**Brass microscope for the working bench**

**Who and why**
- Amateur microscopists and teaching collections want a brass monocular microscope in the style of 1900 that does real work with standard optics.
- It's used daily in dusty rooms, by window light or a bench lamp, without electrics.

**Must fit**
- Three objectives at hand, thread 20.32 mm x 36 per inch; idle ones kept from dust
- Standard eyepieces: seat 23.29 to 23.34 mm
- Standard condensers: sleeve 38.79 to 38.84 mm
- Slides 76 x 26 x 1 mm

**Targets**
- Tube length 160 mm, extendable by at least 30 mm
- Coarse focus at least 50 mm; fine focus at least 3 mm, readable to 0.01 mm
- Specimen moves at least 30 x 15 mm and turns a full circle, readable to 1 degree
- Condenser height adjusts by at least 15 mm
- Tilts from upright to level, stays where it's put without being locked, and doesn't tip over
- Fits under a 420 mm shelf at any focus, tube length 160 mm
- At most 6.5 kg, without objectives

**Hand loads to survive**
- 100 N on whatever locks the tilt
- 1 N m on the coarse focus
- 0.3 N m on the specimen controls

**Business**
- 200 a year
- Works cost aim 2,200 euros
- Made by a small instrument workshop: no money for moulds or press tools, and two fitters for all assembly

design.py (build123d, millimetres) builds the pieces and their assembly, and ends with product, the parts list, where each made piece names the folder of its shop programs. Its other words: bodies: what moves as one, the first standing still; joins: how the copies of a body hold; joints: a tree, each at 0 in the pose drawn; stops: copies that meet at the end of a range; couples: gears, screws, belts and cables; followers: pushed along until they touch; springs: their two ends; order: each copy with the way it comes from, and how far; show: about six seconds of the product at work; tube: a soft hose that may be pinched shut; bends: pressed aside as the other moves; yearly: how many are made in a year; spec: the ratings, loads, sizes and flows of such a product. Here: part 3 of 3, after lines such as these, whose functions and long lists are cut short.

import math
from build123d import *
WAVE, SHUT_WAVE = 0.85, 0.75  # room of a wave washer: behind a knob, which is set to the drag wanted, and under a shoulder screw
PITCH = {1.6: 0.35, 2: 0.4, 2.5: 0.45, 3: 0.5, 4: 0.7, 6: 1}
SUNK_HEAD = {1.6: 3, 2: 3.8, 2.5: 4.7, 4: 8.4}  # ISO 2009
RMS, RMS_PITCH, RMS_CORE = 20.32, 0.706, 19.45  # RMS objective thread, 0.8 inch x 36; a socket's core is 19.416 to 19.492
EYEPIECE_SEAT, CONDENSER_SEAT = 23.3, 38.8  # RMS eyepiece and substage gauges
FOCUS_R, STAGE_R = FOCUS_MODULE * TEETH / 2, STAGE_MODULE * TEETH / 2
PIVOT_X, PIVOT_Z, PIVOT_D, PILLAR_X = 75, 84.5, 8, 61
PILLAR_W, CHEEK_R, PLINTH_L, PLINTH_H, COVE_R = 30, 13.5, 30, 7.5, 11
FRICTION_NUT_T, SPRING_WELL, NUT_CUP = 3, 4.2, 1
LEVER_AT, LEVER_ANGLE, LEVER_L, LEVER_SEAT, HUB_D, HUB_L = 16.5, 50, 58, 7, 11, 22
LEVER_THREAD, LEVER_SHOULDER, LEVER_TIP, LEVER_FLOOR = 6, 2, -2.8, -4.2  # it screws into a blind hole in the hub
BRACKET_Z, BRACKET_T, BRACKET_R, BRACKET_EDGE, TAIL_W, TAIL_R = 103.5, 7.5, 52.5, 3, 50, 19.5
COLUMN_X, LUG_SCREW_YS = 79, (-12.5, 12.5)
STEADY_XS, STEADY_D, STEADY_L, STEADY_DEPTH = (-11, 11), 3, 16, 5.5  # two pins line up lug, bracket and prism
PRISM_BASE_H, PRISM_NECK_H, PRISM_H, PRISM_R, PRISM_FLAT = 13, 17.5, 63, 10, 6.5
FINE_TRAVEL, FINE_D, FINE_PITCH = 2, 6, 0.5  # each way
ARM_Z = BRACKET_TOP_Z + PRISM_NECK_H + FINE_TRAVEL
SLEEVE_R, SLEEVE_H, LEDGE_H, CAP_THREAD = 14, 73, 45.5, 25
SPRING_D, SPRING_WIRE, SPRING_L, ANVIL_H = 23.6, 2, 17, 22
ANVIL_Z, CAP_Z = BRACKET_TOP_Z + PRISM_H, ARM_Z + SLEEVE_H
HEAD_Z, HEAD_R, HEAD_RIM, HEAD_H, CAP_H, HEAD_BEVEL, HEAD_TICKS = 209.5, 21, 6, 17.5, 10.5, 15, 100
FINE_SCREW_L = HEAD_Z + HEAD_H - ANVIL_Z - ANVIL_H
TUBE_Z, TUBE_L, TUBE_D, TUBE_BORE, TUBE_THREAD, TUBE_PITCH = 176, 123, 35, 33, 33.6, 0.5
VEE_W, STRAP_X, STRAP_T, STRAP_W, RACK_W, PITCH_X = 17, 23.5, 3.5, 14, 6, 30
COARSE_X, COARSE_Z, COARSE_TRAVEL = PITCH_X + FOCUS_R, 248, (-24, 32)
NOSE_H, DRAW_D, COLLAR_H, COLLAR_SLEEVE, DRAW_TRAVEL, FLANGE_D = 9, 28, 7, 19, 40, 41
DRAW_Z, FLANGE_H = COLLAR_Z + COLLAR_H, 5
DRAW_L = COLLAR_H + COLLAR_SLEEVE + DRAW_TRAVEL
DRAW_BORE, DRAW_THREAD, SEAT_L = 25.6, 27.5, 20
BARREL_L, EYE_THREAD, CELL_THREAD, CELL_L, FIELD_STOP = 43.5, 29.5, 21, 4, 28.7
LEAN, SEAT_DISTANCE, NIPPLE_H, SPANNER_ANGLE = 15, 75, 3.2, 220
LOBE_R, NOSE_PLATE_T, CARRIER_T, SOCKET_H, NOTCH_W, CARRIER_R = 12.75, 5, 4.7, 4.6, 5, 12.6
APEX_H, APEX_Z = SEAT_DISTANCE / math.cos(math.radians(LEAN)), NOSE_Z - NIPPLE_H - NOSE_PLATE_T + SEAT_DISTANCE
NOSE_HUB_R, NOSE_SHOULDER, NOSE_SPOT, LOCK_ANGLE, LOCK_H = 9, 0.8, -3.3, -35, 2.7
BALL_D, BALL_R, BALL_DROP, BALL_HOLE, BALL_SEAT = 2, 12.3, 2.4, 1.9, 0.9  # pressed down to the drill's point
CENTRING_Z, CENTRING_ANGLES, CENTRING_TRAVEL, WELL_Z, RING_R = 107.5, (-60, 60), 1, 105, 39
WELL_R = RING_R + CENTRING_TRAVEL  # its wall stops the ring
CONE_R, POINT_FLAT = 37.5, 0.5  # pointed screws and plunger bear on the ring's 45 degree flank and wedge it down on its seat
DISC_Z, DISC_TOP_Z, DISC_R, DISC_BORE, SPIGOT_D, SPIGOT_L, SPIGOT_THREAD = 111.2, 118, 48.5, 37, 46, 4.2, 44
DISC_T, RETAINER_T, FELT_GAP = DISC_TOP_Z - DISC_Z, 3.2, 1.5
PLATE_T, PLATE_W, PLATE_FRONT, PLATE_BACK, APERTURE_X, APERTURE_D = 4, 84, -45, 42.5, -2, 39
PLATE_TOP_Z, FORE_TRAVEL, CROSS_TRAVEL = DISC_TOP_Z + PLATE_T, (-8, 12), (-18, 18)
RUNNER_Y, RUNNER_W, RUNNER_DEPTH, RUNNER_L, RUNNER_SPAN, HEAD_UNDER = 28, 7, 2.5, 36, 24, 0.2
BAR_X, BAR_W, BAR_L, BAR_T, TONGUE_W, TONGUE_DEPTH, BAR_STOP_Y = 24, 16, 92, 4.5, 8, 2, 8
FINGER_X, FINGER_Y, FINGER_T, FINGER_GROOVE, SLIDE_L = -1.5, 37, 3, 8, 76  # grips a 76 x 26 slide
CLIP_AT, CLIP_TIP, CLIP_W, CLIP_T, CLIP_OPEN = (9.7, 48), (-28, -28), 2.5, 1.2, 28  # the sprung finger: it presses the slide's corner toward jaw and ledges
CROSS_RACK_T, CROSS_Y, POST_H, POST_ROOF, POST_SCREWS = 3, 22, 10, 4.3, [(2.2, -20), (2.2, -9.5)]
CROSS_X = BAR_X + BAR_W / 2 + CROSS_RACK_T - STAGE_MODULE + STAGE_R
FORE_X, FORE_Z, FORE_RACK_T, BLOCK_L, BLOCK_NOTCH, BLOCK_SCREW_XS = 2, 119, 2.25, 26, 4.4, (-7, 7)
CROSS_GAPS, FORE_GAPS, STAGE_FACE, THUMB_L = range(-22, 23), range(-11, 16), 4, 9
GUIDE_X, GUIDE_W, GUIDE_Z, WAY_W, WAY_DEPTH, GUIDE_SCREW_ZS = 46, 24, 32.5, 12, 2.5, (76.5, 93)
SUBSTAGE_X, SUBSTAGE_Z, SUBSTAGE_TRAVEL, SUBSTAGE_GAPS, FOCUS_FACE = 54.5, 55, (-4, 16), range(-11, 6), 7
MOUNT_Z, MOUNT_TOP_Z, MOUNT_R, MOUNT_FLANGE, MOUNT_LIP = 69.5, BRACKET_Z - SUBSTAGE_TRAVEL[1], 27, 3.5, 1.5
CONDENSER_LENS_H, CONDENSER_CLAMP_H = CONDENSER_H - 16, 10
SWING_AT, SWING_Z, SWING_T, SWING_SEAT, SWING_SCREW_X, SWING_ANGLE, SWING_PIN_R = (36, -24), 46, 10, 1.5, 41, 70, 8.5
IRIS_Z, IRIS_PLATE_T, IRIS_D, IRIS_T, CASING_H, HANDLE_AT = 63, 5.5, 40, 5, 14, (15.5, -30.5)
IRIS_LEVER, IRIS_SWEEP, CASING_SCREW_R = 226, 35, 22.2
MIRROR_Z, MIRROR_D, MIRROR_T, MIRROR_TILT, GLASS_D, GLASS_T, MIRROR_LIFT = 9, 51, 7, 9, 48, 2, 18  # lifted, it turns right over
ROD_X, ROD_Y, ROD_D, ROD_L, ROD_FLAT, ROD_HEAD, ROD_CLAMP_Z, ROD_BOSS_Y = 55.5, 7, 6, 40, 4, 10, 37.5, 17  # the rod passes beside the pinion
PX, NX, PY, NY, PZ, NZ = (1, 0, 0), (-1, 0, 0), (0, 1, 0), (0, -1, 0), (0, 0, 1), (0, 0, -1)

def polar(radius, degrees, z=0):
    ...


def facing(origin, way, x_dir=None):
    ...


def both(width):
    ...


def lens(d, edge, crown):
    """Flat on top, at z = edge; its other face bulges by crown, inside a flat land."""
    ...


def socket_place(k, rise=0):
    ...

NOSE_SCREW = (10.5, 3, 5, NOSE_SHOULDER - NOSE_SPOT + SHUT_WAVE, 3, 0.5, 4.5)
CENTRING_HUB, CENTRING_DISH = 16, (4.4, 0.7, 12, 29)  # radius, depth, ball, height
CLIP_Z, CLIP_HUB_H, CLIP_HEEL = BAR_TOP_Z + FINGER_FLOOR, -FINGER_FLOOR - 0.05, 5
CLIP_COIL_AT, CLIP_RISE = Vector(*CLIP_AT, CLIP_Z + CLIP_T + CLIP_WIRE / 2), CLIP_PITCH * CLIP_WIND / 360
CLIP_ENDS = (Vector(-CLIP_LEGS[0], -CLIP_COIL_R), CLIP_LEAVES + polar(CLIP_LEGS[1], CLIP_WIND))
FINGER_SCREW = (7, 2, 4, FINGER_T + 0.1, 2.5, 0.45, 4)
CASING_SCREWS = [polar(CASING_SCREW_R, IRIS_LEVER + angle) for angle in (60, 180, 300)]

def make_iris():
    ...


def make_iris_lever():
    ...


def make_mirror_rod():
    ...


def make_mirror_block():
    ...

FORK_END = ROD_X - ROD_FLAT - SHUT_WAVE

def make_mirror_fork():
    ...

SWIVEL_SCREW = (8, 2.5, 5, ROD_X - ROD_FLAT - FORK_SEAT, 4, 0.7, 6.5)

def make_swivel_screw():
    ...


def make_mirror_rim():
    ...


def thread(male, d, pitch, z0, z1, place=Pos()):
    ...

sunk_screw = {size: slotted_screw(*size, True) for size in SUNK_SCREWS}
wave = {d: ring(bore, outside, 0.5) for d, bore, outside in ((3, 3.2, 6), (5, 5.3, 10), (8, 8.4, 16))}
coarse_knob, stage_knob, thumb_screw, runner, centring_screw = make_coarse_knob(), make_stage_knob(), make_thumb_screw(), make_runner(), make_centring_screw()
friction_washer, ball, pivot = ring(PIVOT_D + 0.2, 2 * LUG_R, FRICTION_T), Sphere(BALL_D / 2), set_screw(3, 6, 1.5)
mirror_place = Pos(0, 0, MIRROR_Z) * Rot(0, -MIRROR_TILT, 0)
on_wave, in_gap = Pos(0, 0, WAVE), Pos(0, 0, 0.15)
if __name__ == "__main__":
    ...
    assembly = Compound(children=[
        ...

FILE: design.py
        *[Pos(at.X, at.Y, IRIS_Z + IRIS_PLATE_T) * sunk_screw[2, 10] for at in CASING_SCREWS],  # Casing screw
        Pos(0, 0, IRIS_Z) * make_iris(),  # Iris-1
        Pos(0, 0, IRIS_Z - IRIS_T / 2) * Rot(0, 0, IRIS_LEVER) * make_iris_lever(),  # Iris lever-1

        Pos(ROD_X, ROD_Y, MIRROR_Z) * make_mirror_rod(),  # Mirror rod-1

        Pos(ROD_X, 0, MIRROR_Z) * make_mirror_block(),  # Mirror block-1
        facing((ROD_X, ROD_Y + ROD_D / 2 - 1 + THUMB_L, ROD_CLAMP_Z), PY) * thumb_screw,  # Thumb screw-4
        Pos(0, 0, MIRROR_Z) * make_mirror_fork(),  # Mirror fork-1
        facing((FORK_END, 0, MIRROR_Z), PX) * in_gap * wave[5],  # Wave washer M5-1
        facing((ROD_X - ROD_FLAT, 0, MIRROR_Z), PX) * make_swivel_screw(),  # Swivel screw-1
        mirror_place * make_mirror_rim(),  # Mirror rim-1
        mirror_place * Pos(0, 0, MIRROR_T / 2 - GLASS_T) * lens(GLASS_D, GLASS_T, 0),  # Plane mirror-1
        mirror_place * Pos(0, 0, -MIRROR_T / 2) * lens(GLASS_D, GLASS_T, -1.2),  # Concave mirror-1
        *[facing((0, side * (MIRROR_D / 2 + 4.5), MIRROR_Z), (0, side, 0)) * pivot for side in (-1, 1)],  # Mirror pivot
        *[facing((0, side * MIRROR_D / 2, MIRROR_Z), (0, side, 0)) * in_gap * wave[3] for side in (-1, 1)],  # Wave washer M3
    ])

LACQUER, NICKEL, BLACK = "brass", "nickel", "black paint"
BRASS, CAST, STEEL, TOUGH, STAINLESS = "brass C360", "brass CC754S", "steel C45", "alloy steel 42CrMo4", "stainless steel 303"
SPRING_STRIP = "stainless spring steel 301"


def made(name, finish=LACQUER, material=BRASS, **more):
    return {name: {"folder": name.lower().replace(" ", "_"), "material": material, "finish": finish, **more}}

def screw(name, d, length, countersunk=False):
    kind = "ISO 2009 slotted countersunk" if countersunk else "ISO 1207 slotted cheese head"
    return {name: {"bought": f"{kind} screw M{d} x {length}", "material": "stainless steel 304", "finish": NICKEL, "threads": [thread(True, d, PITCH[d], -length, countersunk * (d - SUNK_HEAD.get(d, d)) / 2)]}}


def light_washer(name, sizes, free, newtons, room=SHUT_WAVE):
    return {name: {"bought": f"wave spring washer {sizes}, {free} high when free, {newtons} N at {room}", "material": "spring steel", "finish": "steel"}}


def glass(name, what, finish="clear"):
    return {name: {"bought": what, "material": "glass", "finish": finish}}


def copies(*names):
    """"Pin*3" stands for Pin-1 to Pin-3, and "Pin" for Pin-1."""
    out = []
    for name in names:
        stem, _, count = name.partition("*")
        out += [name] if name[-2] == "-" else [f"{stem}-{k + 1}" for k in range(int(count or 1))]
    return out


def put(way, travel, *names, **more):
    return {"put": [copy for name in names for copy in ([name] if name[0] == "@" else copies(name))], "from": list(way), "travel": travel, **more}


def group(name, first, *steps):
    return {"group": name, "steps": [{"put": copies(first)}, *steps]}


def joint(name, kind, on, at, axis, span=None, holds=None, **more):
    return {"name": name, "type": kind, "on": on, "moves": name, "at": list(at), "axis": list(axis), **({"range": list(span)} if span else {}), **({"holds_by": copies(*holds)} if holds else {}), **more}


def stop(name, at, *between):
    return {"joint": name, "at": at, "between": copies(*between)}


def turns(travel, radius):
    return sorted(math.degrees(end / radius) for end in travel)


NOSE_AXIS = Vector(PZ).rotate(Axis.Y, LEAN)
STAGE_TURN, UNCLAMP, LEVER_TURN, TILT = (-66.8, 249.5), 45, 175, 90  # with its slides centred, the stage turns until its level knob meets the column
MICROMETER_TURN = [360 * rise / FINE_PITCH for rise in (-FINE_TRAVEL, CAP_Z + CAP_H - ANVIL_Z - ANVIL_H)]  # it focuses over four turns each way; further up it leaves the anvil and unscrews
INCLINED = {"lever": UNCLAMP, "limb": 45}  # the fork turns right over only when it is clear of the table

product = {
    "name": "Brass microscope, Continental stand",  # without objectives: it gives no image until one is screwed into a socket
    "yearly": 200,
    "pieces": {
        **made("Foot", material=CAST), **made("Pillar", material=CAST), **made("Stage bracket", material=CAST, threads=[thread(False, 4, 0.5, WELL_R, BRACKET_R, facing((0, 0, CENTRING_Z - BRACKET_Z), polar(1, a))) for a in CENTRING_ANGLES]),
        **made("Hinge lug"), **made("Clamp lever", threads=[thread(True, LEVER_THREAD, 0.75, LEVER_TIP, LEVER_SHOULDER - 1.2)]),
        **made("Pivot bolt", "steel", STAINLESS, threads=[thread(True, PIVOT_D, 1, PILLAR_W - SPRING_WELL + 1.6, PILLAR_W + 8)]),
        **made("Friction nut", threads=[thread(False, PIVOT_D, 1, 0, FRICTION_NUT_T)]),
        **made("Clamp nut", threads=[thread(False, PIVOT_D, 1, NUT_CUP, 9.5), thread(False, LEVER_THREAD, 0.75, LEVER_TIP - 0.2, LEVER_SHOULDER, facing((0, 0, LEVER_AT), PY))]),
        **made("Prism", threads=[thread(False, 6, 1, PRISM_H - 12, PRISM_H)]),
        **made("Anvil", "steel", STEEL, threads=[thread(True, 6, 1, -10, -1.6)]),
        **made("Fine spring", "steel", "spring steel"), **made("Gib", "steel", STEEL),
        **made("Arm", material=CAST, threads=[thread(False, CAP_THREAD, 0.75, SLEEVE_H - 7, SLEEVE_H, Pos(COLUMN_X, 0))]),
        **made("Column cap", NICKEL, threads=[thread(True, CAP_THREAD, 0.75, -5, -1.2), thread(False, FINE_D, FINE_PITCH, -5, CAP_H)]),
        **made("Micrometer screw", NICKEL, TOUGH, threads=[thread(True, FINE_D, FINE_PITCH, 1.5 - FINE_SCREW_L, -1)]),
        **made("Micrometer head", threads=[thread(False, FINE_D, FINE_PITCH, 6.5, HEAD_H)]),
        **made("Pointer", "blackened steel", "steel DC01"),
        **made("Coarse pinion", "steel", TOUGH), **made("Bearing cover"), **made("Coarse knob"),
        **made("Body tube", inside=BLACK, threads=[thread(False, TUBE_THREAD, TUBE_PITCH, z, z + 8) for z in (0, TUBE_L - 8)]),
        **made("Tube slide"), **made("Slide strap"), **made("Slide spring", "steel", SPRING_STRIP, flexible=True), **made("Coarse rack", BLACK),
        **made("Nose ring", inside=BLACK, threads=[thread(True, TUBE_THREAD, TUBE_PITCH, NOSE_H + 1, NOSE_H + 6), thread(False, RMS, RMS_PITCH, 0, 5.5)]),
        **made("Tube collar", NICKEL, threads=[thread(True, TUBE_THREAD, TUBE_PITCH, -6, -1)]),
        **made("Felt lining", "black felt", "felt"),
        **made("Draw tube", NICKEL, inside=BLACK, threads=[thread(True, DRAW_THREAD, 0.5, -DRAW_L - 3.7, -DRAW_L - 1.1)]),
        **made("Draw stop", BLACK, threads=[thread(False, DRAW_THREAD, 0.5, -4.5, 0)]),
        **made("Eyepiece barrel", NICKEL, inside=BLACK, threads=[thread(False, EYE_THREAD, 0.5, -CELL_L - 1, 0), thread(False, CELL_THREAD, 0.5, -BARREL_L, CELL_L + 0.5 - BARREL_L)]),
        **made("Eyepiece cap", BLACK, threads=[thread(True, EYE_THREAD, 0.5, -CELL_L, -1)]),
        **made("Field cell", BLACK, threads=[thread(True, CELL_THREAD, 0.5, 1, CELL_L)]),
        **made("Nose nipple", NICKEL, inside=BLACK, threads=[thread(True, RMS, RMS_PITCH, -4, -1.1), thread(True, RMS, RMS_PITCH, NIPPLE_H + 1.1, NIPPLE_H + 4.5)]),
        **made("Nose plate", NICKEL, threads=[thread(False, RMS, RMS_PITCH, 0, NOSE_PLATE_T, socket_place(0)), thread(False, 3, 0.5, NOSE_SHOULDER, 5.5)]),
        **made("Nose carrier", NICKEL, threads=[thread(False, RMS, RMS_PITCH, -CARRIER_T - SOCKET_H, 0, socket_place(k)) for k in range(3)]),
        **made("Nose screw", NICKEL, STAINLESS, threads=[thread(True, 3, 0.5, 1, NOSE_SCREW[-1])]),
        **made("Nose catch", "steel", SPRING_STRIP, flexible=True),
        **made("Centring ring"), **made("Plunger", "steel", STAINLESS), **made("Plunger spring", "steel", "spring steel"),
        **made("Centring screw", NICKEL, threads=[thread(True, 4, 0.5, 2 - POINT_FLAT, CENTRING_HUB - 1)]),
        **made("Stage index", NICKEL), **made("Degree ring", NICKEL),
        **made("Stage disc", inside=BLACK, threads=[thread(True, SPIGOT_THREAD, 0.5, -SPIGOT_L - RETAINER_T, -SPIGOT_L - 1)]),
        **made("Disc retainer", BLACK, threads=[thread(False, SPIGOT_THREAD, 0.5, 0, RETAINER_T)]),
        **made("Felt washer", "black felt", "felt"),
        **made("Stage plate", NICKEL), **made("Runner"), **made("Fore rack", "steel", STEEL), **made("Pinion block", NICKEL), **made("Fore pinion", "steel", TOUGH),
        **made("Cross bar", threads=[thread(False, 3, 0.5, -1.9, BAR_T - 1, Pos(FINGER_X, y)) for y in both(2 * FINGER_Y)]),
        **made("Cross scale", NICKEL), **made("Cross rack", BLACK, STEEL), **made("Pinion post", NICKEL), **made("Cross pinion", "steel", TOUGH), **made("Stage knob"),
        **made("Near finger", BLACK), **made("Far finger", BLACK), **made("Finger spring", "steel", "spring steel", flexible=True),
        **made("Spring finger", NICKEL, threads=[thread(False, 2.5, 0.45, 0, CLIP_HUB_H)]),
        **made("Finger screw", NICKEL, STAINLESS, threads=[thread(True, 2.5, 0.45, 1, FINGER_SCREW[-1])]),
        **made("Thumb screw", NICKEL, threads=[thread(True, 3, 0.5, -THUMB_L, -1)]),
        **made("Substage guide", threads=[thread(False, 3, 0.5, ROD_Y + ROD_D / 2, ROD_BOSS_Y, facing((ROD_X - GUIDE_X, 0, ROD_CLAMP_Z - GUIDE_Z), PY))]),
        **made("Substage slide"), **made("Substage pinion", "steel", STEEL), **made("Substage knob"),
        **made("Condenser mount", BLACK, threads=[thread(False, 3, 0.5, CONDENSER_SEAT / 2, MOUNT_R, facing((0, 0, CONDENSER_CLAMP_H), PY))]),
        **made("Condenser barrel", BLACK), **made("Swing bracket", BLACK), **made("Swing spacer", NICKEL), **made("Swing handle", NICKEL, threads=[thread(True, 3, 0.5, -5, -1)]),
        **made("Swing post", BLACK, threads=[thread(True, 6, 1, -16.5, 0.2 - SWING_T)]),
        **made("Swing nut", NICKEL, threads=[thread(False, 6, 1, -7, 0)]),
        **made("Iris carrier", BLACK, threads=[thread(False, 3, 0.5, 0, IRIS_PLATE_T, Pos(*HANDLE_AT))]), **made("Iris casing", BLACK),
        **made("Mirror rod"), **made("Mirror block", threads=[thread(False, 4, 0.7, -ROD_FLAT, ROD_FLAT + 0.5, facing((0, 0, 0), PX))]),
        **made("Mirror fork", BLACK), **made("Mirror rim", NICKEL),
        **made("Swivel screw", NICKEL, STAINLESS, threads=[thread(True, 4, 0.7, 1.2, SWIVEL_SCREW[-1])]),
        **screw("Pillar screw", 6, 20), **screw("Key screw", 2.5, 10), **screw("Scale screw", 1.6, 5, True), **screw("Lug screw", 4, 20, True), **screw("Pointer screw", 2.5, 6), **screw("Cover screw", 2, 8), **screw("Rack screw", 2.5, 12, True),
        **screw("Catch screw", 2, 3), **screw("Lock screw", 2, 3), **screw("Index screw", 2.5, 10, True), **screw("Runner screw", 2, 6, True), **screw("Short runner screw", 2, 4, True), **screw("Stop screw", 2, 8, True),
        **screw("Post screw", 2, 8, True), **screw("Block screw", 2, 12), **screw("Guide screw", 4, 12), **screw("Mount screw", 3, 8), **screw("Swing screw", 4, 30), **screw("Casing screw", 2, 10, True),
        **light_washer("Wave washer M6", "6.4 x 12 x 0.25, two waves", 1.2, 15, WAVE), **light_washer("Wave washer M4", "4.3 x 9 x 0.25, two waves", 1.15, 30, WAVE),
        **light_washer("Substage wave washer", "6.4 x 12 x 0.4, two waves", 1.25, 70, WAVE),  # it holds the substage's weight
        **{f"Set screw M{d}": {"bought": f"ISO4026 M{d}x{length}"} for d, length in ((2, 2.5), (3, 3))},
        "Stop ball": {"bought": f"BALL {BALL_D}"},
        **light_washer("Light wave washer", "5.3 x 10 x 0.15", 1, 15), **light_washer("Wave washer M5", "5.3 x 10 x 0.15", 1.1, 20),
        **light_washer("Wave washer M3", "3.2 x 6 x 0.15", 1, 15), **light_washer("Wave washer M8", "8.4 x 16 x 0.3", 1.05, 45),
        "Disc spring": {"bought": "disc spring DIN 2093 A 16 x 8.2 x 0.9, 1.25 high when free, 970 N at 1.0", "material": "spring steel", "finish": "blackened steel"},
        "Steady pin": {"bought": f"ISO2338 {STEADY_D}x{STEADY_L}"},
        "Stop pin": {"bought": "ISO 8734 hardened dowel pin 3 x 20", "material": "bearing steel 100Cr6", "finish": "steel"},
        **{name: {"bought": "ISO 7435 slotted set screw with dog point M3 x 6, with locking patch", "material": "stainless steel 304", "finish": NICKEL, "threads": [thread(True, 3, 0.5, -4.5, 0)]}
           for name in ("Mirror pivot", "Gib screw")},
        "Friction washer": {"bought": "fibre washer 8.2 x 25 x 0.5", "material": "phenolic laminate", "finish": "brown plastic"},
        **{name: {"bought": "iris diaphragm 40 x 5 with lever, aperture 1.5 to 28", "material": "steel DC01", "finish": "blackened steel"} for name in ("Iris", "Iris lever")},
        **glass("Eye lens", "plano-convex lens 10, f 30"), **glass("Field lens", "plano-convex lens 20, f 50"),
        **glass("Top lens", "condenser lens 12, f 9"), **glass("Bottom lens", "condenser lens 28, f 28"),
        **glass("Plane mirror", "plane glass mirror 48 x 2", "chrome"), **glass("Concave mirror", "concave glass mirror 48 x 2, f 105", "chrome"),
    },
    "bodies": {
        "stand": copies("Foot", "Pillar", "Pillar screw*2", "Pivot bolt", "Key screw", "Friction washer*2", "Disc spring*2", "Friction nut"),
        "lever": copies("Clamp nut", "Clamp lever"),
        "limb": copies("Hinge lug", "Stage bracket", "Lug screw*2", "Steady pin*2", "Prism", "Anvil", "Fine spring", "Centring ring", "Centring screw*2", "Plunger", "Plunger spring", "Stage index", "Index screw*2",
                       "Felt washer", "Substage guide", "Guide screw*2", "Substage wave washer", "Thumb screw-4"),
        "arm": copies("Arm", "Gib", "Gib screw*2", "Column cap", "Pointer", "Pointer screw", "Bearing cover", "Cover screw*4", "Wave washer M6*2"),
        "micrometer": copies("Micrometer screw", "Micrometer head"),
        "coarse knobs": copies("Coarse pinion", "Coarse knob*2", "Set screw M3*2"),
        "tube": copies("Body tube", "Tube slide", "Slide strap", "Slide spring", "Coarse rack", "Rack screw*2", "Nose ring", "Tube collar", "Felt lining", "Nose nipple", "Nose plate", "Nose screw", "Light wave washer",
                       "Nose catch", "Catch screw*2", "Lock screw"),
        "draw tube": copies("Draw tube", "Draw stop", "Eyepiece barrel", "Eyepiece cap", "Eye lens", "Field cell", "Field lens"),
        "nosepiece": copies("Nose carrier", "Stop ball*3"),
        "disc": copies("Stage disc", "Degree ring", "Disc retainer", "Fore rack"),
        "plate": copies("Stage plate", "Runner*2", "Runner screw*2", "Short runner screw", "Stop screw-1", "Pinion post", "Post screw*2", "Pinion block", "Block screw*2", "Wave washer M4*2"),
        "bar": copies("Cross bar", "Cross scale", "Scale screw*2", "Cross rack", "Stop screw-2", "Near finger", "Far finger", "Finger spring", "Thumb screw*2"),
        "finger": copies("Spring finger", "Finger screw"),
        "cross knob": copies("Cross pinion", "Stage knob-1", "Set screw M2-1"),
        "fore knob": copies("Fore pinion", "Stage knob-2", "Set screw M2-2"),
        "substage knob": copies("Substage pinion", "Substage knob", "Set screw M2-3"),
        "substage": copies("Substage slide", "Condenser mount", "Mount screw*2", "Condenser barrel", "Top lens", "Bottom lens", "Thumb screw-3", "Swing bracket", "Swing screw", "Stop pin", "Swing post",
                           "Swing spacer", "Swing nut", "Wave washer M8"),
        "swing": copies("Iris carrier", "Swing handle", "Iris casing", "Casing screw*3", "Iris"),
        "iris": copies("Iris lever"),
        "mirror rod": copies("Mirror rod", "Mirror block", "Swivel screw", "Wave washer M5"),
        "fork": copies("Mirror fork", "Mirror pivot*2", "Wave washer M3*2"),
        "mirror": copies("Mirror rim", "Plane mirror", "Concave mirror"),
    },
    "joins": [
        ["Stop pin-1", "Swing bracket-1", "press"],
        *[[copy, "Stage bracket-1", "press"] for copy in copies("Steady pin*2")],
        *[[copy, "Nose carrier-1", "press"] for copy in copies("Stop ball*3")],
        *[[*copies(a, b), "solder"] for a, b in (("Mirror rod", "Mirror block"), ("Tube slide", "Body tube"), ("Degree ring", "Stage disc"), ("Fore rack", "Stage disc"), ("Cross rack", "Cross bar"))],  # soft solder
        *[[*copies(a, b), "glue"] for a, b in (("Eye lens", "Eyepiece cap"), ("Top lens", "Condenser barrel"), ("Bottom lens", "Condenser barrel"), ("Plane mirror", "Mirror rim"), ("Concave mirror", "Mirror rim"))],  # optical cement
        ["Micrometer head-1", "Micrometer screw-1", "glue"],  # thread-locking compound
        ["Eyepiece barrel-1", "Draw tube-1", "rests"],  # the eyepiece lifts out
    ],

    "joints": [
        joint("lever", "screw", "stand", (PIVOT_X, 0, PIVOT_Z), NY, (0, LEVER_TURN), pitch=1),  # from tight until it is about to meet the stage plate
        joint("limb", "hinge", "stand", (PIVOT_X, 0, PIVOT_Z), PY, (0, TILT), ("Friction washer", "Hinge lug"), after={"lever": UNCLAMP}),
        joint("arm", "slide", "limb", (COLUMN_X, 0, ARM_Z), PZ, both(2 * FINE_TRAVEL)),
        joint("micrometer", "screw", "arm", (COLUMN_X, 0, HEAD_Z), PZ, MICROMETER_TURN, pitch=FINE_PITCH, comes_out=True),
        joint("coarse knobs", "hinge", "arm", (COARSE_X, 0, COARSE_Z), PY, turns(COARSE_TRAVEL, FOCUS_R), ("Wave washer M6", "Coarse knob")),
        joint("tube", "slide", "arm", (STRAP_X, 0, COARSE_Z), PZ, COARSE_TRAVEL),
        joint("draw tube", "slide", "tube", (0, 0, DRAW_Z), PZ, (0, DRAW_TRAVEL), ("Felt lining", "Draw tube")),
        joint("nosepiece", "hinge", "tube", (0, 0, APEX_Z), NOSE_AXIS, holds=("Light wave washer", "Nose carrier")),  # light drag all round; the catch clicks it in at each socket
        joint("disc", "hinge", "limb", (0, 0, DISC_Z), PZ, STAGE_TURN, ("Felt washer", "Disc retainer")),
        joint("plate", "slide", "disc", (0, RUNNER_Y, DISC_TOP_Z), PX, FORE_TRAVEL),
        joint("fore knob", "hinge", "plate", (FORE_X, PLATE_W / 2, FORE_Z), PY, turns(FORE_TRAVEL, STAGE_R), ("Wave washer M4-2", "Stage knob-2")),
        joint("bar", "slide", "plate", (BAR_X, 0, PLATE_TOP_Z), PY, CROSS_TRAVEL),
        joint("finger", "hinge", "bar", (*CLIP_AT, CLIP_Z), NZ, (0, CLIP_OPEN)),
        joint("cross knob", "hinge", "plate", (CROSS_X, CROSS_Y, PLATE_TOP_Z), NZ, turns(CROSS_TRAVEL, STAGE_R), ("Wave washer M4", "Stage knob")),
        joint("substage knob", "hinge", "limb", (SUBSTAGE_X, 0, SUBSTAGE_Z), PY, turns(SUBSTAGE_TRAVEL, FOCUS_R), ("Substage wave washer", "Substage knob")),
        joint("substage", "slide", "limb", (GUIDE_X, 0, SUBSTAGE_Z), PZ, SUBSTAGE_TRAVEL),
        joint("swing", "hinge", "substage", (*SWING_AT, IRIS_Z), PZ, (0, SWING_ANGLE), ("Wave washer M8", "Iris carrier")),
        joint("iris", "hinge", "swing", (0, 0, IRIS_Z), PZ, both(2 * IRIS_SWEEP), ("Iris", "Iris lever")),
        joint("mirror rod", "slide", "limb", (ROD_X, 0, GUIDE_Z), PZ, (0, MIRROR_LIFT), ("Thumb screw-4", "Mirror rod")),
        joint("fork", "hinge", "mirror rod", (0, 0, MIRROR_Z), PX, holds=("Wave washer M5", "Mirror fork"), after=INCLINED),
        joint("mirror", "hinge", "fork", (0, 0, MIRROR_Z), PY, holds=("Wave washer M3", "Mirror rim"), after={"mirror rod": MIRROR_LIFT}),
    ],
    "stops": [
        stop("limb", 0, "Substage guide", "Pillar"), stop("limb", TILT, "Hinge lug", "Pillar"),
        stop("arm", -FINE_TRAVEL, "Arm", "Prism"), stop("micrometer", MICROMETER_TURN[0], "Column cap", "Micrometer head"),
        stop("tube", COARSE_TRAVEL[0], "Coarse rack", "Arm"), stop("tube", COARSE_TRAVEL[1], "Coarse rack", "Pointer screw"),
        stop("draw tube", 0, "Draw tube", "Tube collar"), stop("draw tube", DRAW_TRAVEL, "Draw stop", "Tube collar"),
        *[stop("disc", end, "Stage knob-2", "Prism") for end in STAGE_TURN],
        *[stop("plate", end, "Stop screw-1", "Stage disc") for end in FORE_TRAVEL],
        *[stop("bar", end, "Stop screw-2", "Stage plate") for end in CROSS_TRAVEL],
        *[stop("finger", end, "Spring finger", "Far finger") for end in (0, CLIP_OPEN)],
        stop("substage", SUBSTAGE_TRAVEL[0], "Substage slide", "Substage guide"), stop("substage", SUBSTAGE_TRAVEL[1], "Substage slide", "Stage bracket"),
        *[stop("swing", end, "Iris carrier", "Stop pin") for end in (0, SWING_ANGLE)],
        *[stop("iris", end, "Iris lever", "Iris casing") for end in both(2 * IRIS_SWEEP)],
        *[stop("mirror rod", end, "Mirror rod", "Thumb screw-4") for end in (0, MIRROR_LIFT)],
    ],

    "couples": [
        {"follows": follows, "drive": drive, "ratio": math.radians(radius), "between": copies(rack, pinion)} for follows, drive, radius, rack, pinion in (
            ("tube", "coarse knobs", FOCUS_R, "Coarse rack", "Coarse pinion"), ("substage", "substage knob", FOCUS_R, "Substage slide", "Substage pinion"),
            ("plate", "fore knob", STAGE_R, "Fore rack", "Fore pinion"), ("bar", "cross knob", STAGE_R, "Cross rack", "Cross pinion"))
    ],
    "followers": [{"joint": "arm", "between": copies("Micrometer screw", "Anvil"), "toward": -1}],
    "bends": [copies("Slide spring", "Arm"), copies("Nose catch", "Stop ball")],
    "springs": [{"copy": "Fine spring-1", "from": ["arm", [COLUMN_X, 0, ARM_Z + LEDGE_H]], "to": ["limb", [COLUMN_X, 0, ARM_Z + LEDGE_H + SPRING_L]]},
                {"copy": "Finger spring-1", "from": ["finger", list(CLIP_COIL_AT + CLIP_ENDS[0])], "to": ["bar", list(CLIP_COIL_AT + CLIP_ENDS[1])]}],
    "order": [
        {"put": ["Foot-1"]},
        put(PZ, 30, "Pillar"), put(NZ, 35, "Pillar screw*2"),
        group("disc", "Stage disc", put(PZ, 15, "Degree ring"), put(PZ, 10, "Fore rack"), put(NZ, 15, "Centring ring"), put(NZ, 15, "Felt washer"), put(NZ, 15, "Disc retainer")),
        group("bar", "Cross bar", put(PX, 10, "Cross rack"), put(PZ, 10, "Cross scale"), put(PZ, 10, "Scale screw*2")),
        group("finger", "Spring finger", put(PZ, 10, "Finger spring"), put(PZ, 15, "Far finger"), put(PZ, 15, "Finger screw")),
        group("post", "Pinion post", put(NZ, 35, "Cross pinion")),
        group("block", "Pinion block", put(NY, 50, "Fore pinion")),
        group("plate", "Stage plate", put(NZ, 10, "Runner*2"), put(PZ, 15, "Runner screw*2", "Short runner screw"), put(NY, 100, "@bar"), put(PZ, 15, "Stop screw-2"),
              put(PZ, 15, "Near finger"), put(PZ, 15, "@finger"), put(PZ, 15, "Thumb screw*2"), put(PZ, 20, "@post"), put(PZ, 12, "Post screw*2"),
              put(PZ, 20, "Wave washer M4-1"), put(PZ, 20, "Stage knob-1"), put(PY, 15, "Set screw M2-1")),
        group("condenser", "Condenser barrel", put(PZ, 10, "Top lens"), put(NZ, 30, "Bottom lens")),
        group("iris", "Iris casing", put(PZ, 10, "Iris", "Iris lever"), put(PZ, 10, "Iris carrier"), put(PZ, 15, "Casing screw*3", "Swing handle")),
        group("swing", "Swing bracket", put(PZ, 25, "Stop pin"), put(PZ, 20, "Swing spacer"), put(PZ, 30, "@iris"), put(PZ, 15, "Wave washer M8"), put(PZ, 40, "Swing post"), put(NZ, 15, "Swing nut")),
        group("mirror", "Mirror rim", put(Vector(PZ).rotate(Axis.Y, -MIRROR_TILT), 10, "Plane mirror"), put(Vector(NZ).rotate(Axis.Y, -MIRROR_TILT), 10, "Concave mirror")),
        group("bracket", "Stage bracket", put(PZ, 20, "Steady pin*2")),
        group("fork", "Mirror block", put(PZ, 15, "Mirror rod"), put(NX, 10, "Wave washer M5"), put(NX, 10, "Mirror fork"), put(NX, 40, "Swivel screw"), put(PZ, 20, "@mirror"),
              put(PZ, 15, "Wave washer M3*2"), put(NY, 10, "Mirror pivot-1"), put(PY, 10, "Mirror pivot-2")),
        group("limb", "Hinge lug", put(NX, 20, "Substage guide"), put(NX, 30, "Guide screw*2"), put(PZ, 80, "Substage slide"),
              put(NX, 30, "Condenser mount"), put(NY, 20, "Mount screw-1"), put(PY, 20, "Mount screw-2"), put(NZ, 45, "@condenser"), put(PY, 15, "Thumb screw-3"),
              put(NY, 80, "@swing"), put(PY, 40, "Swing screw"),
              put(PY, 40, "Substage pinion"), put(NY, 20, "Substage wave washer"), put(NY, 20, "Substage knob"), put(NZ, 40, "Set screw M2-3"), put(NZ, 30, "@fork"), put(PY, 15, "Thumb screw-4"),
              put(PZ, 15, "@bracket"), put(PZ, 20, "Prism"), put(NZ, 40, "Lug screw*2"), put(PZ, 25, "@disc"),
              *[put(polar(1, angle), 25, f"Centring screw-{k + 1}") for k, angle in enumerate(CENTRING_ANGLES)],
              put(NX, 25, "Plunger"), put(NX, 20, "Plunger spring"), put(NX, 15, "Stage index"), put(NX, 15, "Index screw*2"),
              put(NX, 100, "@plate"), put(PZ, 15, "Stop screw-1"), put(PY, 30, "@block"), put(PY, 15, "Block screw*2"),
              put(PY, 20, "Wave washer M4-2"), put(PY, 20, "Stage knob-2"), put(NX, 15, "Set screw M2-2")),
        put(PZ, 100, "@limb"), put(PX, 40, "Friction washer*2"), put(PY, 50, "Pivot bolt"), put(PY, 15, "Key screw"),
        put(NY, 20, "Disc spring-1"), put(NY, 20, "Disc spring-2"), put(NY, 20, "Friction nut"), put(NY, 20, "Clamp nut"),
        put(Vector(PX).rotate(Axis.Y, LEVER_ANGLE), 12, "Clamp lever"),  # last, as it can't go round
        group("arm", "Arm", put(NZ, 50, "Gib"), put(PX, 12, "Gib screw*2")),
        put(PZ, 60, "@arm"), put(PZ, 40, "Fine spring"), put(PZ, 50, "Anvil"), put(PZ, 15, "Column cap"),
        group("carrier", "Nose carrier", *[put(Plane(Rot(0, LEAN, 0) * socket_place(k)).x_dir, 8, f"Stop ball-{k + 1}") for k in range(3)]),
        group("nosepiece", "Nose plate", put(-NOSE_AXIS, 20, "@carrier"), put(-NOSE_AXIS, 20, "Light wave washer"), put(-NOSE_AXIS, 20, "Nose screw"), put(PX, 10, "Nose catch"), put(PX, 10, "Catch screw*2"),
              put(PZ, 20, "Nose nipple"), put(polar(1, LOCK_ANGLE), 10, "Lock screw")),
        group("draw tube", "Tube collar", put(PZ, 15, "Felt lining"), put(PZ, 85, "Draw tube"), put(NZ, 15, "Draw stop")),
        group("tube", "Body tube", put(PX, 10, "Tube slide"), put(PX, 10, "Slide spring"), put(PX, 10, "Slide strap"), put(PX, 10, "Coarse rack"), put(PX, 15, "Rack screw*2"), put(NZ, 15, "Nose ring"), put(NZ, 20, "@nosepiece")),
        put(PZ, 130, "@tube"), put(PZ, 25, "Pointer"), put(PX, 12, "Pointer screw"),
        group("micrometer", "Micrometer screw", put(NZ, 40, "Micrometer head")), put(PZ, 25, "@micrometer"),
        put(PX, 20, "Coarse pinion"), put(PX, 15, "Bearing cover"), put(PX, 15, "Cover screw*4"),
        *[step for k, way in ((1, NY), (2, PY)) for step in (put(way, 30, f"Wave washer M6-{k}"), put(way, 30, f"Coarse knob-{k}"), put(NZ, 25, f"Set screw M3-{k}"))],
        put(PZ, 80, "@draw tube"),
        group("eyepiece", "Eyepiece barrel", put(NZ, 15, "Field lens"), put(NZ, 10, "Field cell"), put(PZ, 10, "Eyepiece cap"), put(PZ, 10, "Eye lens")), put(PZ, 55, "@eyepiece"),
    ],
    "show": [
        {"move": {"nosepiece": 120, "disc": 30, "finger": 15, "mirror rod": MIRROR_LIFT}, "seconds": 1.3},
        {"move": {"coarse knobs": -180, "cross knob": 200, "substage knob": 150, "mirror": -36}, "seconds": 1.5},
        {"move": {"micrometer": -120, "lever": UNCLAMP}, "seconds": 0.8},
        {"move": {"limb": 46}, "seconds": 1.4},
        {"move": {"lever": 0}, "seconds": 0.5},
    ],
    "spec": {
        "size": [None, None, 330],
        "mates": [["Nose carrier-1", f"M{RMS}x{RMS_PITCH}"]],
        "loads": [{"joint": "lever", "newtons": 100}, {"joint": "coarse knobs", "newton_metres": 1}, {"joint": "cross knob", "newton_metres": 0.3}],
        "work": [{"drive": drive, "by": "finger", "out": out, "travel": travel} for drive, out, travel in (
            ("coarse knobs", "tube", 56), ("micrometer", "arm", 4), ("substage knob", "substage", 20), ("cross knob", "bar", 35), ("fore knob", "plate", 20))],
    },
}
